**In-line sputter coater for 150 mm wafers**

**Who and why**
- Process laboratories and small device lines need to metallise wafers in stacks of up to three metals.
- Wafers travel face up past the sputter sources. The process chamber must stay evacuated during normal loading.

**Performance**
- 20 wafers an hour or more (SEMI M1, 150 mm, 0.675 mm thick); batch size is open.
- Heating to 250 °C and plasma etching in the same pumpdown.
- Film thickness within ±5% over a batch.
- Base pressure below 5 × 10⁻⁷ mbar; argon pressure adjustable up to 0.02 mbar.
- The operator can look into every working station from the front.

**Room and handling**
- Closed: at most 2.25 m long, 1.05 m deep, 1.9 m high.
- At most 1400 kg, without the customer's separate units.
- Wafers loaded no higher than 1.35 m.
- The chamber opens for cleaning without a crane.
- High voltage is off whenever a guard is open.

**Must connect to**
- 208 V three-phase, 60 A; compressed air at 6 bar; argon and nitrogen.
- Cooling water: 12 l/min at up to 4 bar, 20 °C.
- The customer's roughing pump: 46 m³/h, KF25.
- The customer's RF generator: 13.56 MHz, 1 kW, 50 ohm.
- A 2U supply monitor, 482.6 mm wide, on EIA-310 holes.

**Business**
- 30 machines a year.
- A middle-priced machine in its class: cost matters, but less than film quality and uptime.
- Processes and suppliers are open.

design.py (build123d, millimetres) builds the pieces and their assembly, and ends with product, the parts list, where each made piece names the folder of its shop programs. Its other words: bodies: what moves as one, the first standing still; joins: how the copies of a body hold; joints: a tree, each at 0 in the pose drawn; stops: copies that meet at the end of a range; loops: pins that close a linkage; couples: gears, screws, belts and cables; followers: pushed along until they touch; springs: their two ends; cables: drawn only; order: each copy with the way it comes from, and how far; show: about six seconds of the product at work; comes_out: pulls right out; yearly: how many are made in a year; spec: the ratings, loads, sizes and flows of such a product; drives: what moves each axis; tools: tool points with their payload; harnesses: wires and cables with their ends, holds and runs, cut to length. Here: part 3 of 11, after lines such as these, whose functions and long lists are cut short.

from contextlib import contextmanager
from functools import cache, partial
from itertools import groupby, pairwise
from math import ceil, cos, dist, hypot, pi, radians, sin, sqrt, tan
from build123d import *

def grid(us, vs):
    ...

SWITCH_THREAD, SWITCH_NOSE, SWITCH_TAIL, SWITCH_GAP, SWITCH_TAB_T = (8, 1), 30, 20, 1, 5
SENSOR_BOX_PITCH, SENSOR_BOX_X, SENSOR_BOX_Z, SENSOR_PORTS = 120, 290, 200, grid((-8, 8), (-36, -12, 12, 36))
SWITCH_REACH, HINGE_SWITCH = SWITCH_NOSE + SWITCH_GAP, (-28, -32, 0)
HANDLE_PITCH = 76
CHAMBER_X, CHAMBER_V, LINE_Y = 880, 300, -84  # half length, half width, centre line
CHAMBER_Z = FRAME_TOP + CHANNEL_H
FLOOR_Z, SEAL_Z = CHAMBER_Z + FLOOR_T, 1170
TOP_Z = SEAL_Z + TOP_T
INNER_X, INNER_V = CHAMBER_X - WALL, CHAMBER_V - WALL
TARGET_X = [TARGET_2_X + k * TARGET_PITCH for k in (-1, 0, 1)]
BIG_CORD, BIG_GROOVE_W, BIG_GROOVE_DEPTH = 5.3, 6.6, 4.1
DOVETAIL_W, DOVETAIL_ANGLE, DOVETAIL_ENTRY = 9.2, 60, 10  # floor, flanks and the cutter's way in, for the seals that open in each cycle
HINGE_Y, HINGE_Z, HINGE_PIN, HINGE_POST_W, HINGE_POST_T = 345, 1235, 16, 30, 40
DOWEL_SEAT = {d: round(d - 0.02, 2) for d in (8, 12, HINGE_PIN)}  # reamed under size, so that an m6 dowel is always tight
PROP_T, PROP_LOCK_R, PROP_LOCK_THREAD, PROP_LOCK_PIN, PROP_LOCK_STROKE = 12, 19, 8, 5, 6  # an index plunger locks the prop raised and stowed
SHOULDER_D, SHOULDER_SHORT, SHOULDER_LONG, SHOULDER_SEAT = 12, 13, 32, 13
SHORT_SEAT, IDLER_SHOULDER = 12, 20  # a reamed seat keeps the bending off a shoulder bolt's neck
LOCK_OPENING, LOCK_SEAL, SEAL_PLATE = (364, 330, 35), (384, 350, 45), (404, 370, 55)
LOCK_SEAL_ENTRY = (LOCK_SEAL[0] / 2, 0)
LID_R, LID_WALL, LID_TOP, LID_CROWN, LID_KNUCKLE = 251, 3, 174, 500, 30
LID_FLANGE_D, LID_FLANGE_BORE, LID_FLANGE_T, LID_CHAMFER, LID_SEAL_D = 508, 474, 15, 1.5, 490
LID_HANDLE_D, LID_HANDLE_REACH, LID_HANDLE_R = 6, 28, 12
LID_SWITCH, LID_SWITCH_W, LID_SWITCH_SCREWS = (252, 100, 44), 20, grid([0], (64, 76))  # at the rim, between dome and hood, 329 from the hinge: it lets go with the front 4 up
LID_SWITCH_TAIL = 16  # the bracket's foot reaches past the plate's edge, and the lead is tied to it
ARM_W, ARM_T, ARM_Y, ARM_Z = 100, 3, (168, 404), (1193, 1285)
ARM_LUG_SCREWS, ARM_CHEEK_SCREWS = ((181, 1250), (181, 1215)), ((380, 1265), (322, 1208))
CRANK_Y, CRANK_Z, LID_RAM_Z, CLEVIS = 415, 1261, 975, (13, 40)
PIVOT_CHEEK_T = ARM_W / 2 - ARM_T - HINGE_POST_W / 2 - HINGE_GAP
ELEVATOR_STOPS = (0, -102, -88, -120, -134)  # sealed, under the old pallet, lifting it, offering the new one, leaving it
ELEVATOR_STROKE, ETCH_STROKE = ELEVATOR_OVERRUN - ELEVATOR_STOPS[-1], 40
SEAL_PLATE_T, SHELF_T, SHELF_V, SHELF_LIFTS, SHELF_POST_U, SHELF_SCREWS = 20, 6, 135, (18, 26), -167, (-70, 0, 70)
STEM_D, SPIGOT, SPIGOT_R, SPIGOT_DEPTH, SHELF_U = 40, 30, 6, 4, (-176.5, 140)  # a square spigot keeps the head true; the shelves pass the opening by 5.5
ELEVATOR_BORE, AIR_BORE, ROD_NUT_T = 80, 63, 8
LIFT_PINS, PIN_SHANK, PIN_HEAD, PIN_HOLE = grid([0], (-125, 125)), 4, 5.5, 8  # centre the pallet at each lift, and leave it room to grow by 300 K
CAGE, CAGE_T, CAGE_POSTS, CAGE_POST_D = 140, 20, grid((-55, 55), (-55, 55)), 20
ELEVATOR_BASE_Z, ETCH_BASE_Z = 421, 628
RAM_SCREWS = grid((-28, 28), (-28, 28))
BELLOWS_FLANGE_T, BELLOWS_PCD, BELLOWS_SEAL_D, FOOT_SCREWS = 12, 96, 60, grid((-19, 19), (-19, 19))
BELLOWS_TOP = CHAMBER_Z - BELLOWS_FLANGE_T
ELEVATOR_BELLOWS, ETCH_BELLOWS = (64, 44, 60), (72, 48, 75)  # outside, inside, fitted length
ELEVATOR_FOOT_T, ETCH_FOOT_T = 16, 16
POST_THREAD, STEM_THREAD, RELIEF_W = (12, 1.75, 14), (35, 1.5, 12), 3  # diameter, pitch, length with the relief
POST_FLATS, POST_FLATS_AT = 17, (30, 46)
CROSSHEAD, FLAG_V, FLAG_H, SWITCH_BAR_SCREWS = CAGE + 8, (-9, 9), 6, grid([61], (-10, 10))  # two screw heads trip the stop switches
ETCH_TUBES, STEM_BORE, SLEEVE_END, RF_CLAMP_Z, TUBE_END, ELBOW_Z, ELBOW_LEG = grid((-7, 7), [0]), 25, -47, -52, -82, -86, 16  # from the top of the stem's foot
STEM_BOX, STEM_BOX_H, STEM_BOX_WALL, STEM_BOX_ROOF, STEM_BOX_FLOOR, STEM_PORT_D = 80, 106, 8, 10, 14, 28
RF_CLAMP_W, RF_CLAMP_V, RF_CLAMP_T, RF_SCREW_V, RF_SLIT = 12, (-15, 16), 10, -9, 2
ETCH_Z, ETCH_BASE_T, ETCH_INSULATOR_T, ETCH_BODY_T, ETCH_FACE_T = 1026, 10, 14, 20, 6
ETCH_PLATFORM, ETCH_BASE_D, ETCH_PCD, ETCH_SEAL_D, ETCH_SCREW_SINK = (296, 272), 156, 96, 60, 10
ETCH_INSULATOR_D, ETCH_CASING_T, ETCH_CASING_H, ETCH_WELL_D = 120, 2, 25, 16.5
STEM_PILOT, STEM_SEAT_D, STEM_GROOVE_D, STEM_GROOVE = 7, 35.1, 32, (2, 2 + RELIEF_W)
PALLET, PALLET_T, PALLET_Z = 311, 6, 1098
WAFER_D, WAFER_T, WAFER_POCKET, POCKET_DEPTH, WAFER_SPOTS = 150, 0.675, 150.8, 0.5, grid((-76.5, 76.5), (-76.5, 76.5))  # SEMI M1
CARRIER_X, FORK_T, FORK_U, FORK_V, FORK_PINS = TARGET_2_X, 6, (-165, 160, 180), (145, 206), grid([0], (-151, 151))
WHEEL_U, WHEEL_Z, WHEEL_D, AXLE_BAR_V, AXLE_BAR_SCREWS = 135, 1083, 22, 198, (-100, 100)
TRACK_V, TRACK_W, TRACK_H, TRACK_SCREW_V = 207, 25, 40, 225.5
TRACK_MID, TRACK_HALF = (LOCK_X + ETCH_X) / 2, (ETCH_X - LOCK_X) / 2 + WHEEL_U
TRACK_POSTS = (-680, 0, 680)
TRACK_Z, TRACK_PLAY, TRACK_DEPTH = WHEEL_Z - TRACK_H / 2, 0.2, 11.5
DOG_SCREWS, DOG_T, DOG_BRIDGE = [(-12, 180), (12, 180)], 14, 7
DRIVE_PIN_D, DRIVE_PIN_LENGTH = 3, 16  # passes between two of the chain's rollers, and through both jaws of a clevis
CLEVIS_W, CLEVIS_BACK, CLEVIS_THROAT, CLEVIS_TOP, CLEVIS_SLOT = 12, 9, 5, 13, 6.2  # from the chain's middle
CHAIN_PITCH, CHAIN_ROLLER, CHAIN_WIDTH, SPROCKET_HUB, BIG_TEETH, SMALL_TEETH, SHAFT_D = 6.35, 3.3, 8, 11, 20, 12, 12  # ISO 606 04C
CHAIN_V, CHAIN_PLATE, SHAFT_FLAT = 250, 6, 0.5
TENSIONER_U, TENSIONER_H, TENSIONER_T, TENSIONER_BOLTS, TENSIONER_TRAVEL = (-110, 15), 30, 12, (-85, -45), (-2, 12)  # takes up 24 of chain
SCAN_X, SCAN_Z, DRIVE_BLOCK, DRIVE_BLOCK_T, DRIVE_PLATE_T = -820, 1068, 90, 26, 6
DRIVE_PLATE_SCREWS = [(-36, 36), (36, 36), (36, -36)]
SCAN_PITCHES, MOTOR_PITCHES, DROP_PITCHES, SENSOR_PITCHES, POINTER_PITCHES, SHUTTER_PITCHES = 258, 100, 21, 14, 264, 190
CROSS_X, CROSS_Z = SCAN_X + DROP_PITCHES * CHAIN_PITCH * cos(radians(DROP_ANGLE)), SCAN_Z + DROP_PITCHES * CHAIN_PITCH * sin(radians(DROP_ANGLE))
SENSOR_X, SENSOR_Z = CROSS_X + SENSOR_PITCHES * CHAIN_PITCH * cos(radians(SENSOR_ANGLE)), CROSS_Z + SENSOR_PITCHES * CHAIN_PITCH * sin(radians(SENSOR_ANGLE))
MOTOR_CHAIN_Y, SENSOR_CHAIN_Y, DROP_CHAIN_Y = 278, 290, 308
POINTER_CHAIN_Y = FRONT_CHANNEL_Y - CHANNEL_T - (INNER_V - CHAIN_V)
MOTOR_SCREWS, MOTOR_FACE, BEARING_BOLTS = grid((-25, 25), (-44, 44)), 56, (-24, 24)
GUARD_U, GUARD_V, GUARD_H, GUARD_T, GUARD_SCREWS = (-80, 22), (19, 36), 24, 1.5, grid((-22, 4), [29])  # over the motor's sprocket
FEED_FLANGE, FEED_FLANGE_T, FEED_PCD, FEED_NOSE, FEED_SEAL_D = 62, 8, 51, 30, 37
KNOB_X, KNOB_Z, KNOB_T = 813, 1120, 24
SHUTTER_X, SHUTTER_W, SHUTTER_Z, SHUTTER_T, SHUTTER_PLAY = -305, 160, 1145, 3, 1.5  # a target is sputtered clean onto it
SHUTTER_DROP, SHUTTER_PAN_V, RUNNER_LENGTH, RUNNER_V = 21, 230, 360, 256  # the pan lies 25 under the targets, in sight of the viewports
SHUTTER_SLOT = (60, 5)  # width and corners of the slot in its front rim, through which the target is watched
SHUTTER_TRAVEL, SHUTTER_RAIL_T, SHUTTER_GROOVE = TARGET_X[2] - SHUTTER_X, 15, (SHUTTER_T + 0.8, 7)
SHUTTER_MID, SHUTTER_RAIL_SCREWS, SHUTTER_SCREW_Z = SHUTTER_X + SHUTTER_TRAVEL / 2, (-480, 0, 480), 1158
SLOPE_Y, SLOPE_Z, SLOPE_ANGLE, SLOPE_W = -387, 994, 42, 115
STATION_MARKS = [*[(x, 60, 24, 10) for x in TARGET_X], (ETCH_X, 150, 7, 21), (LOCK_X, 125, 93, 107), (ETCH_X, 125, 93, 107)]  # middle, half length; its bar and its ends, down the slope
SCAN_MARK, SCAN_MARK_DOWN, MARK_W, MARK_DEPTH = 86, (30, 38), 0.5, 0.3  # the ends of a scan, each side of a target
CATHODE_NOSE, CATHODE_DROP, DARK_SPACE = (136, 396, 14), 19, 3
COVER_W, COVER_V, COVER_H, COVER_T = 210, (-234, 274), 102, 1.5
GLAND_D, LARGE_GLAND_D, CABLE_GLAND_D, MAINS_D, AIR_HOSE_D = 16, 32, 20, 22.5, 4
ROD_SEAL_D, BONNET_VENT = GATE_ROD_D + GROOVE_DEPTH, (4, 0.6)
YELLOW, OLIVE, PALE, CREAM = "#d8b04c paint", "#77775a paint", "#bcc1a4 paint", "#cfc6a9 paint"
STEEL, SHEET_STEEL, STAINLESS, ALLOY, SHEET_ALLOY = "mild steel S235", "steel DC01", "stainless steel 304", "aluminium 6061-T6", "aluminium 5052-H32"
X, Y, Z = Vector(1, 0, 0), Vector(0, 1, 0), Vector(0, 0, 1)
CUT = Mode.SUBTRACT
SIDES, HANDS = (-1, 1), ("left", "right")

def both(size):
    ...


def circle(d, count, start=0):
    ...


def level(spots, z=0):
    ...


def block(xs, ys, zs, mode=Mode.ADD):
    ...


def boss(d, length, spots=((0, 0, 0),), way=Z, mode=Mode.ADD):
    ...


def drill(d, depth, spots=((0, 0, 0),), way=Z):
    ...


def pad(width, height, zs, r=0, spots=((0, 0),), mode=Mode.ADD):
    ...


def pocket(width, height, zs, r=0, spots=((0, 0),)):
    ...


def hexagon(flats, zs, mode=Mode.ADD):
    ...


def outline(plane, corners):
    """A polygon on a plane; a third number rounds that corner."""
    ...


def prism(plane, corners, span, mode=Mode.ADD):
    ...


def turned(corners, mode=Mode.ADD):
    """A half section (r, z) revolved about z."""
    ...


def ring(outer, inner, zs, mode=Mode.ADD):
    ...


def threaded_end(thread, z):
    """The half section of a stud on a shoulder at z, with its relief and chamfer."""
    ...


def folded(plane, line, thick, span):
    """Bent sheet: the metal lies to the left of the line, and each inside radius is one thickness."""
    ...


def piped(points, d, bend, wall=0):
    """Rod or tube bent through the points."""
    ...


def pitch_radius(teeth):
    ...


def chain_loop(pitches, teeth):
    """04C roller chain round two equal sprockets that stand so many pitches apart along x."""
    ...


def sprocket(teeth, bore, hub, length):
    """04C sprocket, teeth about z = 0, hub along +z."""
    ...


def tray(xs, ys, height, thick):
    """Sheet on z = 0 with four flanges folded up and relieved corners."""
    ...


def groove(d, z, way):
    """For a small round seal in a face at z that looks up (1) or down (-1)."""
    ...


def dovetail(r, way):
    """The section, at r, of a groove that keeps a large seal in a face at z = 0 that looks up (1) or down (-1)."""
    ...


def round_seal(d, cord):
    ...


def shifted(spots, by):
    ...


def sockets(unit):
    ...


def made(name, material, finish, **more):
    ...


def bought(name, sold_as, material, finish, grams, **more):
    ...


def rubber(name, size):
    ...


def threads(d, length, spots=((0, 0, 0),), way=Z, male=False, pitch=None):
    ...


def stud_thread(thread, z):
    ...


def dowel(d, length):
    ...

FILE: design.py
PROP_LOCK = "stainless index plunger M8, hardened pin 5, stroke 6, sprung to lock"


@bought("Prop lock body", PROP_LOCK, "stainless steel", "stainless", 7, threads=threads(PROP_LOCK_THREAD, PROP_T - 1, way=-Z, male=True))
def make_prop_lock_body():
    with BuildPart() as body:
        boss(PROP_LOCK_THREAD, PROP_T - 1, way=-Z)
        hexagon(10, (0, 10))
        drill(PROP_LOCK_PIN + 0.06, PROP_T + 10, [(0, 0, -PROP_T)])
        drill(7.1, PROP_LOCK_STROKE + 2, [(0, 0, 1)])
    return body.part


@bought("Prop lock pin", PROP_LOCK, "stainless steel 420", "stainless", 15)
def make_prop_lock_pin():
    r, tip = PROP_LOCK_PIN / 2, 0.5 - PROP_T - PROP_LOCK_STROKE
    with BuildPart() as pin:
        turned([(0, tip), (r - 0.5, tip), (r, tip + 0.5), (r, 1), (3.5, 1), (3.5, 3), (r, 3), (r, 10), (4.5, 10), (4.5, 15), (7, 17), (7, 20, 1), (0, 20)])
    return pin.part


def shoulder_screw(length, thread=10):
    with BuildPart() as screw:
        turned([(0, -thread), (5, -thread), (5, 0), (SHOULDER_D / 2, 0), (SHOULDER_D / 2, length), (9, length), (9, length + 8, 1), (0, length + 8)])
        hexagon(6, (length + 3, length + 8), CUT)
    return screw.part


@bought("Short pivot screw", "shoulder bolt ISO 7379 12 x 25, M10, class 12.9, with locking patch", "alloy steel 42CrMo4", "steel", 46, threads=threads(10, 16, way=-Z, male=True))
def make_short_pivot_screw():
    return shoulder_screw(SHOULDER_SHORT + SHORT_SEAT, 16)


@bought("Idler screw", "stainless shoulder bolt 12 x 20, M10 x 10", "stainless steel", "stainless", 38, threads=threads(10, 10, way=-Z, male=True))
def make_idler_screw():
    return shoulder_screw(IDLER_SHOULDER)


@bought("Lid cylinder pivot", "shoulder bolt ISO 7379 12 x 45, M10, class 12.9, with locking patch", "alloy steel 42CrMo4", "blackened steel", 64, threads=threads(10, 16, way=-Z, male=True))
def make_lid_cylinder_pivot():
    return shoulder_screw(SHOULDER_LONG + SHOULDER_SEAT, 16)


def eye(width, neck):
    boss(26, width, [(-width / 2, 0, 0)], X)
    block(both(width / 2), both(7), (0, neck))
    drill(SHOULDER_D + 0.1, width, [(-width / 2, 0, 0)], X)


def ram_barrel(bore, outside, length, rod, eye_width, ports):
    with BuildPart() as barrel:
        eye(eye_width, 20)
        boss(outside, length - 18, [(0, 0, 18)])
        boss(11, outside / 2 + 10, [(0, 0, 34), (0, 0, length - 12)], ports)
        drill(bore, length - 40, [(0, 0, 26)])
        drill(rod + 0.1, 14, [(0, 0, length)], -Z)
    return barrel.part


def ram_rod(bore, rod, length):
    with BuildPart() as piston:
        eye(12, -20)
        turned([(0, -length), (bore / 2 - 0.05, -length), (bore / 2 - 0.05, 14 - length), (rod / 2, 14 - length), (rod / 2, -32), (0, -32)])
        hexagon(rod + 3, (-32, -19))
    return piston.part


LIFT_RAM = "hydraulic cylinder, bore 32, rod 14, stroke 200, eye ends, 70 bar, with pilot check valve"
LID_RAM = "hydraulic cylinder, bore 25, rod 10, stroke 100, eye ends, 70 bar, with pilot check valve"


@bought("Lift cylinder barrel", LIFT_RAM, "steel", "stainless", 1170)
def make_lift_cylinder_barrel():
    return ram_barrel(32, 38, 400, 14, 12, Y)


@bought("Lift cylinder rod", LIFT_RAM, "steel", "chrome", 780)
def make_lift_cylinder_rod():
    return ram_rod(32, 14, 560)


@bought("Lid cylinder barrel", LID_RAM, "steel", "stainless", 480)
def make_lid_cylinder_barrel():
    return ram_barrel(25, 30, 185, 10, 31, -X)


@bought("Lid cylinder rod", LID_RAM, "steel", "chrome", 170)
def make_lid_cylinder_rod():
    return ram_rod(25, 10, 140)


# ---------------------------------------------------------------- lock lid
@made("Lid dome", STAINLESS, "polished stainless")
def make_lid_dome():
    reach, lever = LID_R - LID_KNUCKLE, LID_CROWN - LID_KNUCKLE
    centre = Vector(0, LID_TOP - LID_CROWN)
    slant = Vector(reach, sqrt(lever ** 2 - reach ** 2)) / lever
    shoulder = (centre + slant * lever).Y
    with BuildPart() as dome:
        with BuildSketch(Plane.XZ):
            with BuildLine():
                for t in (0, LID_WALL):
                    blend = centre + slant * (LID_CROWN - t)
                    Line((LID_R - t, LID_FLANGE_T), (LID_R - t, shoulder))
                    RadiusArc((LID_R - t, shoulder), blend, t - LID_KNUCKLE)
                    RadiusArc(blend, (0, LID_TOP - t), t - LID_CROWN)
                Line((0, LID_TOP), (0, LID_TOP - LID_WALL))
                Line((LID_R, LID_FLANGE_T), (LID_R - LID_WALL, LID_FLANGE_T))
            make_face()
        revolve(axis=Axis.Z)
    return dome.part


@made("Lid flange", STAINLESS, "stainless")
def make_lid_flange():
    with BuildPart() as flange:
        ring(LID_FLANGE_D, LID_FLANGE_BORE, (0, LID_FLANGE_T))
        chamfer(flange.edges().filter_by(GeomType.CIRCLE).group_by(SortBy.RADIUS)[-1], LID_CHAMFER)
        turned(dovetail(LID_SEAL_D / 2, -1), CUT)
    return flange.part


@made("Lid handle", STAINLESS, "polished stainless")
def make_lid_handle():
    with BuildPart() as handle:
        piped([(-HANDLE_PITCH / 2, 0, 0), (-HANDLE_PITCH / 2, 0, LID_HANDLE_REACH), (HANDLE_PITCH / 2, 0, LID_HANDLE_REACH), (HANDLE_PITCH / 2, 0, 0)], LID_HANDLE_D, LID_HANDLE_R)
    return handle.part


@made("Lid lug", STAINLESS, "stainless")
def make_lid_lug():
    half = ARM_W / 2 - ARM_T
    with BuildPart() as lug:
        block(both(half), (LID_R - 10, LID_R + 24), (LID_FLANGE_T + 1, 70))
        drill(2 * LID_R, 70)
        for s in SIDES:
            drill(6, 14, [(s * half, y - LINE_Y, z - TOP_Z) for y, z in ARM_LUG_SCREWS], X * -s)
    return lug.part


@made("Lid flag", STAINLESS, "stainless")
def make_lid_flag():
    (u, v, z), half = LID_SWITCH, LID_SWITCH_W / 2
    with BuildPart() as flag:
        block((u - 30, u + half), (v - half, v + half), (z + SWITCH_REACH, z + SWITCH_REACH + LID_WALL))
        drill(2 * LID_R, LID_TOP)
    return flag.part


@made("Lid switch bracket", STAINLESS, "stainless")
def make_lid_switch_bracket():
    z = LID_SWITCH[2]
    with BuildPart() as bracket:
        folded(Plane.YZ, [(-10, z), (40, z), (40, 0), (CHAMBER_V - LID_SWITCH[1] + LID_SWITCH_TAIL, 0)], SWITCH_TAB_T, both(LID_SWITCH_W / 2))
        drill(SWITCH_THREAD[0], SWITCH_TAB_T, [(0, 0, z)])
        drill(4.5, SWITCH_TAB_T, level(LID_SWITCH_SCREWS))
    return bracket.part


@made("Lid arm", STEEL, OLIVE)
def make_lid_arm():
    (y0, y1), (z0, z1) = [y - HINGE_Y for y in ARM_Y], [z - HINGE_Z for z in ARM_Z]
    with BuildPart() as arm:
        folded(Plane.XZ, [(ARM_W / 2, z0), (ARM_W / 2, z1), (-ARM_W / 2, z1), (-ARM_W / 2, z0)], ARM_T, (-y1, -y0))
        prism(Plane.YZ, [(y0, z0), (y1, z0, 45), (y1, z1), (y0, z1)], both(ARM_W), Mode.INTERSECT)
        drill(6.6, ARM_W, [(-ARM_W / 2, y - HINGE_Y, z - HINGE_Z) for y, z in ARM_CHEEK_SCREWS], X)
        with BuildSketch(Plane.YZ):  # these screws are tightened while vacuum holds the lid flat on its seat
            with Locations(*shifted(ARM_LUG_SCREWS, (-HINGE_Y, -HINGE_Z))):
                SlotCenterToCenter(3, 6.6, 90)
        extrude(amount=ARM_W, both=True, mode=CUT)
        drill(HINGE_PIN + 1, ARM_W, [(-ARM_W / 2, 0, 0)], X)
        drill(6, ARM_T, [(0, -60, z1)], -Z)
    return arm.part

@made("Pivot cheek", STEEL, "#5c4c38 paint")
def make_pivot_cheek():
    y, z, half = CRANK_Y - HINGE_Y, CRANK_Z - HINGE_Z, PIVOT_CHEEK_T / 2
    with BuildPart() as cheek:
        prism(Plane.YZ, [(-35, -38), (20, -38, 10), (y - 14, z - 14, 10), (y + 13, z - 14, 6), (y + 13, z + 14, 6), (-35, z + 14)], both(half))
        block(both(CLEVIS[0] / 2), (y + 13 - CLEVIS[1], y + 13), (-38, z + 14), CUT)
        drill(DOWEL_SEAT[HINGE_PIN], 2 * half, [(-half, 0, 0)], X)
        drill(DOWEL_SEAT[12], 2 * half, [(-half, y, z)], X)
        drill(6, 2 * half, [(-half, v - HINGE_Y, h - HINGE_Z) for v, h in ARM_CHEEK_SCREWS], X)
    return cheek.part


# ---------------------------------------------------------------- elevator and etch lift
@made("Bellows flange", STAINLESS, "stainless")
def make_bellows_flange():
    with BuildPart() as flange:
        ring(112, 42, (-BELLOWS_FLANGE_T, 0))
        groove(BELLOWS_SEAL_D, 0, 1)
        drill(6.6, BELLOWS_FLANGE_T, level(circle(BELLOWS_PCD, 4)), -Z)
    return flange.part


def bellows(outer, inner, length):
    with BuildPart() as tube:
        ring(outer, inner, (0, length))
    return tube.part


@made("Elevator bellows", "stainless steel 316L", "stainless")
def make_elevator_bellows():
    return bellows(*ELEVATOR_BELLOWS)


@made("Etch bellows", "stainless steel 316L", "stainless")
def make_etch_bellows():
    return bellows(*ETCH_BELLOWS)


ELEVATOR_FOOT_Z, ETCH_FOOT_Z = BELLOWS_TOP - ELEVATOR_BELLOWS[2], BELLOWS_TOP - ETCH_BELLOWS[2]
ELEVATOR_ROD, ETCH_STEM = SEAL_Z - SEAL_PLATE_T + SPIGOT_DEPTH - ELEVATOR_FOOT_Z, ETCH_Z - ETCH_FOOT_Z
ROD_SPIGOT, ROD_SHOULDER = SPIGOT - 0.04, ELEVATOR_ROD - SPIGOT_DEPTH - 0.5
ELEVATOR_HEAD_Z, ETCH_HEAD_Z = ELEVATOR_FOOT_Z - ELEVATOR_FOOT_T - CAGE_T, ETCH_FOOT_Z - ETCH_FOOT_T - STEM_BOX_H - CAGE_T


@made("Elevator rod", STAINLESS, "stainless")
def make_elevator_rod():
    with BuildPart() as rod:
        turned([(0, -ELEVATOR_FOOT_T), (34, -ELEVATOR_FOOT_T), (34, 0), (STEM_D / 2, 0, 1.5), (STEM_D / 2, ROD_SHOULDER), (0, ROD_SHOULDER)])
        pad(ROD_SPIGOT, ROD_SPIGOT, (ROD_SHOULDER, ELEVATOR_ROD), SPIGOT_R)
        drill(10, 30, [(0, 0, ELEVATOR_ROD)], -Z)
        drill(6, 13, level(FOOT_SCREWS, -ELEVATOR_FOOT_T))
    return rod.part


@made("Seal plate", STAINLESS, "stainless")
def make_seal_plate():
    with BuildPart() as plate:
        pad(*SEAL_PLATE[:2], (-SEAL_PLATE_T, 0), SEAL_PLATE[2])
        with BuildSketch(mode=Mode.PRIVATE) as course:
            RectangleRounded(*LOCK_SEAL)
        sweep(outline(Plane.XZ, dovetail(LOCK_SEAL[0] / 2, 1)), path=course.wire(), mode=CUT)
        drill(DOVETAIL_ENTRY, BIG_GROOVE_DEPTH, level([LOCK_SEAL_ENTRY]), -Z)
        drill(11, SEAL_PLATE_T, way=-Z)
        pocket(SPIGOT, SPIGOT, (-SEAL_PLATE_T, SPIGOT_DEPTH - SEAL_PLATE_T), SPIGOT_R)
        groove(ROD_SEAL_D, SPIGOT_DEPTH - SEAL_PLATE_T, -1)  # seals the bolt's hole on the rod's end
        drill(6, 13, level(grid([SHELF_POST_U], SHELF_SCREWS)), -Z)
    return plate.part


def shelf_spacer(height):
    with BuildPart() as spacer:
        pad(12, 180, (0, height))
        drill(6.6, height, level(grid([0], SHELF_SCREWS)))
    return spacer.part


@made("Lower shelf spacer", STAINLESS, "stainless")
def make_lower_shelf_spacer():
    return shelf_spacer(SHELF_LIFTS[0])


@made("Upper shelf spacer", STAINLESS, "stainless")
def make_upper_shelf_spacer():
    return shelf_spacer(SHELF_LIFTS[1])


@made("Elevator shelf", STAINLESS, "stainless")
def make_elevator_shelf():
    with BuildPart() as shelf:
        pad(SHELF_U[1] - SHELF_U[0], 2 * SHELF_V, (0, SHELF_T), 10, [(sum(SHELF_U) / 2, 0)])
        pocket(220, 160, (0, SHELF_T), 20)
        drill(6.6, SHELF_T, level(grid([SHELF_POST_U], SHELF_SCREWS)))
        drill(PIN_SHANK, SHELF_T, level(LIFT_PINS))
    return shelf.part


def cage_post(length):
    r = CAGE_POST_D / 2
    with BuildPart() as post:
        turned([(0, -length), (r - 1, -length), (r, 2 - length), (r, 0), *threaded_end(POST_THREAD, 0)])
        drill(10, 25, [(0, 0, -length)])
        for s in SIDES:
            block((s * POST_FLATS / 2, s * r), both(r), [z - length for z in POST_FLATS_AT], CUT)  # spanner flats
    return post.part


@made("Elevator post", STAINLESS, "stainless", threads=stud_thread(POST_THREAD, 0))
def make_elevator_post():
    return cage_post(CHAMBER_Z - ELEVATOR_BASE_Z)


@made("Etch post", STAINLESS, "stainless", threads=stud_thread(POST_THREAD, 0))
def make_etch_post():
    return cage_post(CHAMBER_Z - ETCH_BASE_Z)


@made("Crosshead", ALLOY, "aluminium", threads=threads(16, CAGE_T))
def make_crosshead():
    with BuildPart() as plate:
        pad(CROSSHEAD, CROSSHEAD, (0, CAGE_T), 12)
        drill(26, CAGE_T, level(CAGE_POSTS))
        drill(6.6, CAGE_T, level(FOOT_SCREWS))
        drill(16, CAGE_T)
        drill(6, 19, [(CROSSHEAD / 2, v, CAGE_T / 2) for v in FLAG_V], -X)
    return plate.part


@bought("Guide bush", "bronze plain bush 20 x 26 x 20", "sintered bronze", "bronze", 30)
def make_guide_bush():
    with BuildPart() as bush:
        ring(26.03, CAGE_POST_D + 0.1, (0, CAGE_T))
    return bush.part


@made("Cage plate", ALLOY, "aluminium")
def make_cage_plate():
    with BuildPart() as plate:
        pad(CAGE, CAGE, (-CAGE_T, 0))
        drill(11, CAGE_T, level(CAGE_POSTS), -Z)
        drill(9, CAGE_T, level(RAM_SCREWS), -Z)
        drill(6, CAGE_T, level(SWITCH_BAR_SCREWS), -Z)
    return plate.part


SWITCH_BAR_U = CROSSHEAD / 2 + FLAG_H + SWITCH_REACH
HEIGHT_SWITCHES = {stop: (SWITCH_BAR_U, FLAG_V[k % 2], ELEVATOR_HEAD_Z + CAGE_T / 2 + stop - ELEVATOR_BASE_Z) for k, stop in enumerate(sorted(ELEVATOR_STOPS))}


@made("Switch bar", STAINLESS, "stainless")
def make_switch_bar():  # one switch for each of the elevator's five stops
    with BuildPart() as bar:
        folded(Plane.XZ, [(SWITCH_BAR_SCREWS[0][0] - 12, 0), (SWITCH_BAR_U, 0), (SWITCH_BAR_U, HEIGHT_SWITCHES[0][2] + 14)], SWITCH_TAB_T, both(22))
        drill(6.6, SWITCH_TAB_T, level(SWITCH_BAR_SCREWS))
        drill(SWITCH_THREAD[0], SWITCH_TAB_T, HEIGHT_SWITCHES.values(), -X)
        drill(4, SWITCH_TAB_T, [(SWITCH_BAR_U, 0, SENSOR_BOX_Z + k) for k in both(SENSOR_BOX_PITCH / 2)], -X)
    return bar.part


def cap_half(bore):
    return (bore + 15) / 2


def tie_rod_barrel(name, length, cap, rod, bore=AIR_BORE):
    half = cap_half(bore)
    with BuildPart() as barrel:
        for z in (0, length - cap):
            pad(2 * half, 2 * half, (z, z + cap), 6)
        boss(bore + 7, length)
        boss(8, length - 2 * cap, level(grid(both(half - 11), both(half - 11)), cap))
        drill(bore, length - 2 * cap, [(0, 0, cap)])
        drill(rod + 0.1, cap, [(0, 0, length)], -Z)
        drill(8, 16, level(RAM_SCREWS))
        drill(10, 10, [(0, half, cap / 2), (0, half, length - cap / 2)], -Y)  # ports
        sockets(name)
    return barrel.part


def tie_rod_piston(length, rod, bore=AIR_BORE, thick=18, nut=0):
    r = bore / 2 - 0.05
    with BuildPart() as piston:
        turned([(0, -length), (r, -length), (r, thick - length), (rod / 2, thick - length), (rod / 2, -nut), (8, -nut), (8, 18), (0, 18)])
    return piston.part


# The elevator's piston meets its cap at the sealed height, which is set on the rod's thread: its 30 kN never reach the top plate.
# It meets the other cap with the seal plate still 4 above the floor, so its pull never reaches the plate's screw.
ELEVATOR_RAM = f"tie-rod hydraulic cylinder, bore 80, rod 36, stroke {ELEVATOR_STROKE}, 70 bar, with pilot check valve and position sensor"
ELEVATOR_CAP, ELEVATOR_PISTON_T, ELEVATOR_THREAD = 60, 20, ROD_NUT_T + 4
ELEVATOR_BARREL = 2 * ELEVATOR_CAP + ELEVATOR_PISTON_T + ELEVATOR_STROKE
ETCH_RAM = "tie-rod air cylinder, bore 63, rod 20, stroke 40, with two reed switches"


@bought("Elevator cylinder barrel", ELEVATOR_RAM, "steel", "black paint", 10200, threads=threads(8, 16, level(RAM_SCREWS)))
def make_elevator_cylinder_barrel():
    return tie_rod_barrel("Elevator cylinder barrel", ELEVATOR_BARREL, ELEVATOR_CAP, 36, ELEVATOR_BORE)


@bought("Elevator cylinder rod", ELEVATOR_RAM, "steel", "chrome", 2450, threads=threads(16, 18 + ELEVATOR_THREAD, [(0, 0, -ELEVATOR_THREAD)], male=True))
def make_elevator_cylinder_rod():
    cap = ELEVATOR_BASE_Z + ELEVATOR_BARREL - ELEVATOR_CAP
    return tie_rod_piston(ELEVATOR_HEAD_Z - cap + ELEVATOR_PISTON_T, 36, ELEVATOR_BORE, ELEVATOR_PISTON_T, ELEVATOR_THREAD)


@bought("Etch cylinder barrel", ETCH_RAM, "aluminium", "aluminium", 950, threads=threads(8, 16, level(RAM_SCREWS)))
def make_etch_cylinder_barrel():
    return tie_rod_barrel("Etch cylinder barrel", 108, 24, 20)


@bought("Etch cylinder rod", ETCH_RAM, "steel", "chrome", 420, threads=threads(16, 18, male=True))
def make_etch_cylinder_rod():
    return tie_rod_piston(ETCH_HEAD_Z - ETCH_BASE_Z - 25, 20)


@made("Etch stem", STAINLESS, "stainless", threads=stud_thread(STEM_THREAD, ETCH_STEM + STEM_PILOT))
def make_etch_stem():
    (d, _, length), top = STEM_THREAD, ETCH_STEM + STEM_PILOT
    with BuildPart() as stem:
        turned([(0, -ETCH_FOOT_T), (39, -ETCH_FOOT_T), (39, 0), (STEM_D / 2, 0, 2), (STEM_D / 2, ETCH_STEM), (d / 2, ETCH_STEM), (d / 2, top), *threaded_end(STEM_THREAD, top)])
        ring(d, STEM_GROOVE_D, [ETCH_STEM + z for z in STEM_GROOVE], CUT)
        drill(STEM_BORE, top + length + ETCH_FOOT_T, [(0, 0, -ETCH_FOOT_T)])
        drill(6, 13, level(FOOT_SCREWS, -ETCH_FOOT_T))
    return stem.part


STEM_BOX_Z = (-ETCH_FOOT_T - STEM_BOX_H, -ETCH_FOOT_T)
STEM_ROOM_Z = (STEM_BOX_Z[0] + STEM_BOX_FLOOR, STEM_BOX_Z[1] - STEM_BOX_ROOF)
STEM_COVER_SCREWS = [(STEM_BOX / 2, 0, z - s * STEM_BOX_ROOF / 2) for s, z in zip(SIDES, STEM_BOX_Z)]
STEM_GLAND = (ETCH_TUBES[1][0], STEM_BOX / 2, RF_CLAMP_Z)


@made("Stem box", ALLOY, "aluminium")
def make_stem_box():  # water and RF are joined to the tubes through its open side; it screens them, and carries the RF's return
    half, inner = STEM_BOX / 2, STEM_BOX / 2 - STEM_BOX_WALL
    with BuildPart() as box:
        pad(STEM_BOX, STEM_BOX, STEM_BOX_Z)
        prism(Plane.YZ, [(s * inner, z, 8.5) for s in SIDES for z in STEM_ROOM_Z[::s]], (-inner, half), CUT)
        drill(STEM_BORE + 1, STEM_BOX_ROOF, [(0, 0, STEM_ROOM_Z[1])])
        drill(6.6, STEM_BOX_ROOF, level(FOOT_SCREWS, STEM_ROOM_Z[1]))
        drill(6, STEM_BOX_FLOOR, level(FOOT_SCREWS, STEM_BOX_Z[0]))
        drill(CABLE_GLAND_D, STEM_BOX_WALL, [STEM_GLAND], -Y)
        drill(STEM_PORT_D, STEM_BOX_WALL, [(0, half, ELBOW_Z)], -Y)
        drill(4, 12, STEM_COVER_SCREWS, -X)
    return box.part


@made("Stem box cover", SHEET_ALLOY, "aluminium")
def make_stem_box_cover():
    with BuildPart() as cover:
        block((STEM_BOX / 2, STEM_BOX / 2 + COVER_T), both(STEM_BOX / 2), STEM_BOX_Z)
        drill(4.5, COVER_T, STEM_COVER_SCREWS, X)
    return cover.part


@bought("Stem grommet", "rubber multi-line grommet 28 x 8, for two lines of 6", "rubber NBR", "black rubber", 5.5)
def make_stem_grommet():
    with BuildPart() as insert:  # keeps the pull of the stroke off the elbows
        boss(STEM_PORT_D + 0.4, STEM_BOX_WALL, way=-Y)
        drill(6, STEM_BOX_WALL, level(ETCH_TUBES), -Y)
    return insert.part


@bought("Tube elbow", "nickel plated brass push-in union elbow for 6 tube, copper or nylon, 16 bar", "brass", "nickel", 19)
def make_tube_elbow():
    with BuildPart() as elbow:
        block(both(6), both(6), both(6))
        for way in (Y, Z):
            boss(11.5, ELBOW_LEG, way=way)
        for way in (Y, Z):
            drill(6, ELBOW_LEG + ELBOW_Z - TUBE_END, [way * ELBOW_LEG], -way)
            drill(4, ELBOW_LEG + 2.5, [way * ELBOW_LEG], -way)
    return elbow.part


@made("RF clamp", "brass C360", "brass")
def make_rf_clamp():  # pinches a tube; the cable's core is soldered into its tail
    with BuildPart() as clamp:
        block(both(RF_CLAMP_W / 2), RF_CLAMP_V, both(RF_CLAMP_T / 2))
        drill(6, RF_CLAMP_T, [(0, 0, -RF_CLAMP_T / 2)])
        drill(4, RF_CLAMP_W / 2, [(0, RF_SCREW_V, 0)], -X)
        drill(4.5, RF_CLAMP_W / 2, [(0, RF_SCREW_V, 0)], X)
        block(both(RF_SLIT / 2), (RF_CLAMP_V[0], 0), both(RF_CLAMP_T / 2), CUT)
        drill(2.5, 8, [(0, RF_CLAMP_V[1], 0)], -Y)
    return clamp.part


ETCH_SCREWS, ETCH_RIM_H = circle(ETCH_PCD, 4, 45), ETCH_INSULATOR_T - DARK_SPACE - ETCH_CASING_T


@made("Etch base", STAINLESS, "stainless")
def make_etch_base():  # its rim holds the casing one dark space under the platform
    rim, seat, recess, top = ETCH_BASE_D / 2, STEM_SEAT_D / 2, ETCH_INSULATOR_D / 2 + 1, ETCH_BASE_T + ETCH_RIM_H
    with BuildPart() as base:
        turned([(seat + 0.5, 0), (rim, 0), (rim, top), (recess, top), (recess, ETCH_BASE_T), (seat, ETCH_BASE_T), (seat, 1.5)])
        groove(ETCH_SEAL_D, ETCH_BASE_T, 1)
        drill(6, ETCH_BASE_T, level(ETCH_SCREWS))
    return base.part


@bought("Stem nut", "stainless self-locking slotted nut KM7, M35 x 1.5 (DIN 981)", "stainless steel", "stainless", 66, threads=threads(STEM_THREAD[0], 8, pitch=STEM_THREAD[1]))
def make_stem_nut():
    with BuildPart() as nut:
        turned([(STEM_THREAD[0] / 2, 0), (22, 0), (26, 2), (26, 8), (STEM_THREAD[0] / 2, 8)])
        pocket(5, 5, (0, 8), spots=circle(53, 4))
    return nut.part


@made("Etch casing", STAINLESS, "stainless")
def make_etch_casing():
    with BuildPart() as casing:
        tray(*[both(k / 2 + DARK_SPACE + ETCH_CASING_T) for k in ETCH_PLATFORM], ETCH_CASING_H, ETCH_CASING_T)
        drill(ETCH_INSULATOR_D + 4, ETCH_CASING_T)
    return casing.part


@made("Etch insulator", "ceramic Al2O3", "white plastic")
def make_etch_insulator():  # both faces are ground for their seals
    with BuildPart() as insulator:
        ring(ETCH_INSULATOR_D, STEM_BORE + 1, (0, ETCH_INSULATOR_T))
        drill(54, 9.5)  # room for the stem's nut
        drill(10, ETCH_INSULATOR_T, level(ETCH_SCREWS))
    return insulator.part


@made("Etch platform", STAINLESS, "stainless")
def make_etch_platform():
    half = [(110, 95, 5), (110, -95, 5), (15, -95, 5), (15, 6, 3), (3, 6, 3), (3, -110, 5), (125, -110, 15), (125, 110, 15)]
    waterway = half + [(-u, v, r) for u, v, r in half[::-1]]  # out from the stem, once round, and back
    with BuildPart() as platform:
        pad(*ETCH_PLATFORM, (0, ETCH_BODY_T), 8)
        prism(Plane.XY, waterway, (ETCH_BODY_T - 6, ETCH_BODY_T), CUT)
        groove(ETCH_SEAL_D, 0, -1)
        drill(6, ETCH_BODY_T, level(ETCH_TUBES))
        drill(9, ETCH_BODY_T, level(ETCH_SCREWS))
        drill(ETCH_WELL_D, ETCH_SCREW_SINK, level(ETCH_SCREWS, ETCH_BODY_T), -Z)
    return platform.part


@made("Etch face", STAINLESS, "stainless")
def make_etch_face():
    with BuildPart() as face:
        pad(*ETCH_PLATFORM, (0, ETCH_FACE_T), 8)
        drill(PIN_SHANK, ETCH_FACE_T, level(LIFT_PINS))
        drill(ETCH_WELL_D, ETCH_FACE_T, level(ETCH_SCREWS))
    return face.part


@made("Etch tube", "copper", "copper")
def make_etch_tube():  # brings the platform both its water and its RF
    with BuildPart() as tube:
        ring(6, 4, (TUBE_END, ETCH_STEM + ETCH_BASE_T + ETCH_INSULATOR_T + 14))
    return tube.part


@made("Stem sleeve", "PTFE", "white plastic")
def make_stem_sleeve():  # keeps the live tubes off the earthed stem, and stands on the RF clamp
    with BuildPart() as sleeve:
        ring(STEM_BORE, STEM_BORE - 4, (SLEEVE_END, ETCH_STEM + ETCH_BASE_T + ETCH_INSULATOR_T))
    return sleeve.part


@rubber("Stem seal", "31 x 2")
def make_stem_seal():
    return round_seal((STEM_SEAT_D + STEM_GROOVE_D) / 2, 2)


# ---------------------------------------------------------------- carrier, track and shutter
@made("Pallet", ALLOY, "aluminium")
def make_pallet():
    with BuildPart() as pallet:
        pad(PALLET, PALLET, (0, PALLET_T), 10)
        drill(WAFER_POCKET, POCKET_DEPTH, level(WAFER_SPOTS, PALLET_T), -Z)
        drill(PIN_HOLE, PALLET_T, level(LIFT_PINS + FORK_PINS))
        for _, v in FORK_PINS:
            block(both(PIN_HOLE / 2), (v, 2 * v), (0, PALLET_T), CUT)
    return pallet.part


@bought("Wafer", "silicon wafer 150", "silicon", "#555a70 paint", 27, prop=True)
def make_wafer():
    with BuildPart() as wafer:
        boss(WAFER_D, WAFER_T)
        block(both(40), (-WAFER_D, -sqrt(WAFER_D ** 2 - 57.5 ** 2) / 2), (0, 1), CUT)
    return wafer.part


@made("Carrier fork", STAINLESS, "stainless")
def make_carrier_fork():
    (tip, throat, back), (inner, outer) = FORK_U, FORK_V
    with BuildPart() as fork:
        prism(Plane.XY, [(tip, -outer), (back, -outer, 6), (back, outer, 6), (tip, outer), (tip, inner), (throat, inner, 4), (throat, -inner, 4), (tip, -inner)], (-FORK_T, 0))
        drill(5.5, FORK_T, level(grid(AXLE_BAR_SCREWS, both(AXLE_BAR_V))), -Z)
        drill(5, FORK_T, level(DOG_SCREWS), -Z)
        drill(PIN_SHANK, FORK_T, level(FORK_PINS), -Z)
    return fork.part


@made("Pallet pin", STAINLESS, "stainless")
def make_pallet_pin():  # 4 s6, pressed in up to its head
    shank, head = PIN_SHANK / 2 + 0.012, PIN_HEAD / 2
    with BuildPart() as pin:
        turned([(0, -FORK_T), (shank - 0.3, -FORK_T), (shank, 1 - FORK_T), (shank, 0), (head, 0), (head, 1), (0.75, 4), (0, 4)])
    return pin.part


@made("Axle bar", STAINLESS, "stainless")
def make_axle_bar():
    half = PALLET_Z - FORK_T - WHEEL_Z
    with BuildPart() as bar:
        pad(2 * WHEEL_U + 30, 16, both(half))
        drill(5, 2 * half, level(grid(AXLE_BAR_SCREWS, [0]), -half))
        drill(6, 16, [(u, -8, 0) for u in both(WHEEL_U)], Y)
    return bar.part


@made("Wheel axle", "phosphor bronze", "bronze")
def make_wheel_axle():  # 6 s6, pressed into the bar up to its shoulder; bearing seat 8 k5; its head guides the carrier sideways
    with BuildPart() as axle:
        turned([(0, -24), (2.5, -24), (3.014, -23), (3.014, -8), (4.003, -8), (4.003, 0), (6, 0), (6, 2), (5, 2.7), (0, 2.7)])
    return axle.part


@bought("Carrier wheel", "stainless ball bearing 8 x 22 x 7, dry lubricated for vacuum", "stainless steel", "stainless", 12)
def make_carrier_wheel():
    with BuildPart() as wheel:
        ring(WHEEL_D, 8, (-7, 0))
    return wheel.part


@made("Track rail", STAINLESS, "stainless")
def make_track_rail():
    with BuildPart() as rail:
        block(both(TRACK_HALF + 25), (0, TRACK_W), both(TRACK_H / 2))
        with BuildSketch(Plane.XZ):
            with Locations((0, TRACK_PLAY / 2)):
                SlotCenterToCenter(2 * TRACK_HALF, WHEEL_D + TRACK_PLAY)  # its ends are the hard stops
        extrude(amount=-TRACK_DEPTH, mode=CUT)
        spots = level(grid(TRACK_POSTS, [TRACK_SCREW_V - TRACK_V]), TRACK_H / 2)
        drill(6.6, TRACK_H, spots, -Z)
        drill(10.5, 6, spots, -Z)
    return rail.part


@made("Track post", STAINLESS, "stainless")
def make_track_post():
    with BuildPart() as post:
        ring(25, 6.6, (0, TRACK_Z - FLOOR_Z))
    return post.part


TOP_RUN = pitch_radius(BIG_TEETH)
STATION_SWITCH_Z = round(CROSS_Z + TOP_RUN + (CLEVIS_SLOT / 2 + CLEVIS_TOP) / 2)  # level with the thick jaw of the pointer's clevis


@made("Chain clevis", STAINLESS, "stainless")
def make_chain_clevis():  # with its pin it shuts the chain in, however that sags
    with BuildPart() as clevis:
        block(both(CLEVIS_W / 2), (-CLEVIS_BACK, CHAIN_WIDTH / 2), (-DRIVE_PIN_LENGTH / 2, CLEVIS_TOP))
        block(both(CLEVIS_W / 2), (-CLEVIS_THROAT, CHAIN_WIDTH / 2), both(CLEVIS_SLOT / 2), CUT)
        drill(DRIVE_PIN_D, CLEVIS_TOP + DRIVE_PIN_LENGTH / 2, [(0, 0, CLEVIS_TOP)], -Z)
    return clevis.part


@made("Chain dog", STAINLESS, "stainless")
def make_chain_dog():
    low, foot, face = round(SCAN_Z + TOP_RUN - PALLET_Z), DOG_SCREWS[0][1] - CHAIN_V, -CLEVIS_BACK
    with BuildPart() as dog:
        prism(Plane.YZ, [(foot - 8, 0), (foot + 12, 0), (foot + 12, DOG_BRIDGE), (face - 6, DOG_BRIDGE), (face - 6, low), (face, low), (face, DOG_T), (foot - 8, DOG_T)], both(20))
        drill(5.5, DOG_T, level(shifted(DOG_SCREWS, (0, -CHAIN_V))))
    return dog.part


@bought("Drive pin", "hardened stainless dowel 3 m6 x 16", "stainless steel 440C", "stainless", 0.9)
def make_drive_pin():
    return dowel(DRIVE_PIN_D, DRIVE_PIN_LENGTH)


@made("Shutter rail", "aluminium 6061-T6", "aluminium")
def make_shutter_rail():  # PTFE coated
    half = (SHUTTER_TRAVEL + RUNNER_LENGTH) / 2
    with BuildPart() as rail:
        block(both(half + 10), (0, SHUTTER_RAIL_T), (-5, 20))
        with BuildSketch(Plane.XZ.offset(-SHUTTER_RAIL_T)):
            with Locations((0, SHUTTER_GROOVE[0] / 2)):
                SlotCenterToCenter(2 * half, SHUTTER_GROOVE[0])  # its ends stop the shutter
        extrude(amount=SHUTTER_GROOVE[1], mode=CUT)
        drill(5.5, SHUTTER_RAIL_T, [(x, 0, SHUTTER_SCREW_Z - SHUTTER_Z) for x in SHUTTER_RAIL_SCREWS], Y)
    return rail.part


@made("Shutter", STAINLESS, "stainless")
def make_shutter():  # its long runners keep it from cocking, up to a friction of 0.7
    edge = INNER_V - SHUTTER_RAIL_T + SHUTTER_GROOVE[1] - SHUTTER_PLAY
    half = [(SHUTTER_PAN_V, -SHUTTER_DROP), (SHUTTER_PAN_V, 0), (RUNNER_V, 0)]
    with BuildPart() as shutter:
        folded(Plane.YZ, [(-v, z) for v, z in half[::-1]] + half, SHUTTER_T, both(SHUTTER_W / 2))
        pad(RUNNER_LENGTH, edge - RUNNER_V, (0, SHUTTER_T), 3, grid([0], both((edge + RUNNER_V) / 2)))
        slot = [(s * SHUTTER_SLOT[0] / 2, z, SHUTTER_SLOT[1]) for s in SIDES for z in (SHUTTER_T + 1 - SHUTTER_DROP, -SHUTTER_T)[::s]]
        prism(Plane.XZ, slot, (SHUTTER_PAN_V - 2 * SHUTTER_T, SHUTTER_PAN_V + 1), CUT)
    return shutter.part


@made("Shutter knob", ALLOY, "black anodised")
def make_shutter_knob():
    with BuildPart() as knob:
        turned([(SHAFT_D / 2, 0), (25, 0, 2), (25, KNOB_T, 2), (21, KNOB_T), (21, KNOB_T - 1), (SHAFT_D / 2, KNOB_T - 1)])
        drill(4, 25, [(0, 0, 7)], X)
    return knob.part


@made("Knob face", SHEET_ALLOY, "aluminium")
def make_knob_face():
    with BuildPart() as face:
        boss(41.6, 1)
    return face.part


# ---------------------------------------------------------------- scan drive
def bearing_room(z):
    drill(SHAFT_D + 0.06, 400, [(0, 0, -200)])
    drill(20.1, 10.1, [(0, 0, z - 0.05)])


def unit_shaft(zs, collar, *flats):
    boss(SHAFT_D, zs[1] - zs[0], [(0, 0, zs[0])])
    boss(20, 10, [(0, 0, collar)])
    for span in flats:
        block((SHAFT_D / 2 - SHAFT_FLAT, SHAFT_D / 2), both(SHAFT_D / 2), span, CUT)


def feedthrough_case(length):
    turned([(0, -15), (FEED_NOSE / 2, -15), (FEED_NOSE / 2, 0), (FEED_FLANGE / 2, 0), (FEED_FLANGE / 2, FEED_FLANGE_T), (20, FEED_FLANGE_T), (20, length, 2), (0, length)])
    groove(FEED_SEAL_D, 0, -1)
    drill(5.5, FEED_FLANGE_T, level(circle(FEED_PCD, 4, 45)))
    bearing_room(10)


SCAN_FEED, SHUTTER_FEED = "magnetic-fluid rotary feedthrough, shaft 12 x 148 with two flats", "O-ring rotary feedthrough with friction brake, shaft 12 x 117"
SCAN_MOTOR = "DC worm gear motor 24 V 60 W, 60 rpm, 5 N m, with tachometer and encoder"
SENSOR = "ten-turn position potentiometer 10k on ball bearings"
FLANGE_UNIT = "two-bolt flange ball bearing, bore 12"


@bought("Scan feedthrough housing", SCAN_FEED, "stainless steel", "stainless", 380)
def make_scan_feedthrough_housing():
    with BuildPart() as housing:
        feedthrough_case(28)
    return housing.part


@bought("Scan feedthrough shaft", SCAN_FEED, "stainless steel", "stainless", 147)
def make_scan_feedthrough_shaft():
    with BuildPart() as shaft:
        unit_shaft((-79, 69), 10, (-79, -60), (36, 50))
    return shaft.part


@bought("Shutter feedthrough housing", SHUTTER_FEED, "stainless steel", "stainless", 520)
def make_shutter_feedthrough_housing():
    with BuildPart() as housing:
        feedthrough_case(44)
    return housing.part


@bought("Shutter feedthrough shaft", SHUTTER_FEED, "stainless steel", "stainless", 120)
def make_shutter_feedthrough_shaft():
    with BuildPart() as shaft:
        unit_shaft((-53, 64), 10)
    return shaft.part


@bought("Scan motor case", SCAN_MOTOR, "aluminium and steel", "black paint", 2100, threads=threads(4, 10, level(GUARD_SCREWS, MOTOR_FACE), -Z))
def make_scan_motor_case():
    with BuildPart() as case:
        pad(70, 104, (0, 6), 6)
        pad(70, 72, (6, MOTOR_FACE), 10)
        drill(4, 10, level(GUARD_SCREWS, MOTOR_FACE), -Z)
        boss(56, 130, [(30, 6, 30)], X)
        boss(40, 25, [(160, 6, 30)], X)
        pocket(13, 6.6, (0, 6), 3, MOTOR_SCREWS)  # it slides to tension its chain
        bearing_room(30)
        sockets("Scan motor case")
    return case.part


@bought("Scan motor shaft", SCAN_MOTOR, "steel", "steel", 75)
def make_scan_motor_shaft():
    with BuildPart() as shaft:
        unit_shaft((8, 75), 30, (60, 75))
    return shaft.part

@made("Chain guard", SHEET_STEEL, YELLOW)
def make_chain_guard():
    (mouth, end), (side, foot) = GUARD_U, GUARD_V
    hat = [(foot, GUARD_T), (side, GUARD_T), (side, GUARD_H)]
    with BuildPart() as guard:
        folded(Plane.YZ, hat + [(-v, z) for v, z in hat[::-1]], GUARD_T, (mouth, end - 3 * GUARD_T))
        folded(Plane.XZ, [(end, 3), (end, GUARD_H), (0, GUARD_H)], GUARD_T, both(side - 3 * GUARD_T))
        drill(4.5, GUARD_T, level(GUARD_SCREWS))
    return guard.part


@bought("Position potentiometer case", SENSOR, "aluminium", "aluminium", 80, threads=threads(8, DRIVE_PLATE_T, way=-Z, male=True))
def make_position_potentiometer_case():
    with BuildPart() as case:
        boss(36, 28)
        bearing_room(12)
        boss(36, 4)
        boss(8, DRIVE_PLATE_T - 0.5, way=-Z)
        sockets("Position potentiometer case")
    return case.part


@bought("Position potentiometer shaft", SENSOR, "steel", "stainless", 50)
def make_position_potentiometer_shaft():
    with BuildPart() as shaft:
        unit_shaft((6, 46), 12)
    return shaft.part


@bought("Flange bearing housing", FLANGE_UNIT, "cast iron", "dark grey paint", 85)
def make_flange_bearing_housing():
    with BuildPart() as housing:
        prism(Plane.XY, [(-42, 0, 8), (0, -22, 18), (42, 0, 8), (0, 22, 18)], (0, 7))
        boss(35, 16)
        drill(22, 16)
        drill(28.06, 10.1, [(0, 0, 2.95)])
        drill(6.6, 7, level(grid(BEARING_BOLTS, [0])))
    return housing.part


@bought("Flange bearing insert", FLANGE_UNIT, "steel", "blackened steel", 55, threads=threads(4, 4.5, [(SHAFT_D / 2, 0, 21)], X))
def make_flange_bearing_insert():
    with BuildPart() as insert:
        ring(21, SHAFT_D, (2, 26))
        ring(28, SHAFT_D, (3, 13))
        drill(4, 11, [(0, 0, 21)], X)
    return insert.part


@made("Drive plate", ALLOY, "aluminium")
def make_drive_plate():
    u, v = CROSS_X - SCAN_X, CROSS_Z - SCAN_Z
    with BuildPart() as plate:
        prism(Plane.XY, [(-66, v - 55, 5), (10, v - 55, 5), (45, -45), (45, 45), (-45, 45), (-66, -20)], (-DRIVE_PLATE_T, 0))
        drill(FEED_FLANGE + 2, DRIVE_PLATE_T, way=-Z)
        drill(6.6, DRIVE_PLATE_T, level(DRIVE_PLATE_SCREWS), -Z)
        drill(8, DRIVE_PLATE_T, [(SENSOR_X - SCAN_X, SENSOR_Z - SCAN_Z, 0)], -Z)
        drill(16, DRIVE_PLATE_T, [(u, v, 0)], -Z)
        drill(6, DRIVE_PLATE_T, [(u + k, v, 0) for k in BEARING_BOLTS], -Z)
    return plate.part


CROSS_SHAFT_D = SHAFT_D - 0.04  # slides through both bearings and the sprockets


@made("Cross shaft", STAINLESS, "stainless")
def make_cross_shaft():
    with BuildPart() as shaft:
        boss(CROSS_SHAFT_D, DROP_CHAIN_Y - POINTER_CHAIN_Y + 6)
    return shaft.part


def fixed_sprocket(teeth, hub):
    with BuildPart() as wheel:
        sprocket(teeth, SHAFT_D, hub, SPROCKET_HUB)
        drill(4, hub / 2, [(0, 0, 7)], X)
    return wheel.part


@bought("Large sprocket", "stainless sprocket 04C, 20 teeth, bore 12", "stainless steel", "stainless", 52, threads=threads(4, 6, [(SHAFT_D / 2, 0, 7)], X))
def make_large_sprocket():
    return fixed_sprocket(BIG_TEETH, 24)


@bought("Small sprocket", "stainless sprocket 04C, 12 teeth, bore 12", "stainless steel", "stainless", 19, threads=threads(4, 3, [(SHAFT_D / 2, 0, 7)], X))
def make_small_sprocket():
    return fixed_sprocket(SMALL_TEETH, 18)


@bought("Idler sprocket", "stainless idler sprocket 04C, 20 teeth, with dry bush 12", "stainless steel", "stainless", 55)
def make_idler_sprocket():
    with BuildPart() as wheel:
        sprocket(BIG_TEETH, SHAFT_D + 0.06, 20, INNER_V - CHAIN_V - TENSIONER_T - 0.3)
    return wheel.part


@made("Chain tensioner", STAINLESS, "stainless")
def make_chain_tensioner():  # carries the idler; it is drawn along its slots until the chain is taut, and bolted down
    with BuildPart() as carriage:
        block(TENSIONER_U, both(TENSIONER_H / 2), (0, TENSIONER_T))
        drill(10, TENSIONER_T)
        with BuildSketch():
            with Locations(*[(u - sum(TENSIONER_TRAVEL) / 2, 0) for u in TENSIONER_BOLTS]):
                SlotCenterToCenter(TENSIONER_TRAVEL[1] - TENSIONER_TRAVEL[0], 6.6)
        extrude(amount=TENSIONER_T, mode=CUT)
    return carriage.part


def chain(name, pitches):
    return bought(name, f"stainless roller chain 04C, {pitches} pitches", "stainless steel", "grey steel", round(pitches * 0.89))


@chain("Scan chain", 2 * SCAN_PITCHES + BIG_TEETH)
def make_scan_chain():
    return chain_loop(SCAN_PITCHES, BIG_TEETH)


@chain("Pointer chain", 2 * POINTER_PITCHES + BIG_TEETH)
def make_pointer_chain():
    return chain_loop(POINTER_PITCHES, BIG_TEETH)


@chain("Shutter chain", 2 * SHUTTER_PITCHES + BIG_TEETH)
def make_shutter_chain():
    return chain_loop(SHUTTER_PITCHES, BIG_TEETH)


@chain("Motor chain", 2 * MOTOR_PITCHES + SMALL_TEETH)
def make_motor_chain():
    return chain_loop(MOTOR_PITCHES, SMALL_TEETH)


@chain("Drop chain", 2 * DROP_PITCHES + SMALL_TEETH)
def make_drop_chain():
    return chain_loop(DROP_PITCHES, SMALL_TEETH)


@chain("Sensor chain", 2 * SENSOR_PITCHES + SMALL_TEETH)
def make_sensor_chain():
    return chain_loop(SENSOR_PITCHES, SMALL_TEETH)


# ---------------------------------------------------------------- position panel and its pointer
def on_slope(down, out=0):
    """(y, z) of a point so far down the sloping panel and so far off its face."""
    a = radians(SLOPE_ANGLE)
    return (SLOPE_Y - down * cos(a) - out * sin(a), SLOPE_Z - down * sin(a) + out * cos(a))


SLOPE_TICKS = [[(x, SLOPE_W - down) for x, down in stroke] for stroke in (
    *[[(x - half, ends), (x - half, bar), (x + half, bar), (x + half, ends)] for x, half, bar, ends in STATION_MARKS],
    *[grid([x + k], SCAN_MARK_DOWN) for x in TARGET_X for k in both(SCAN_MARK)])]
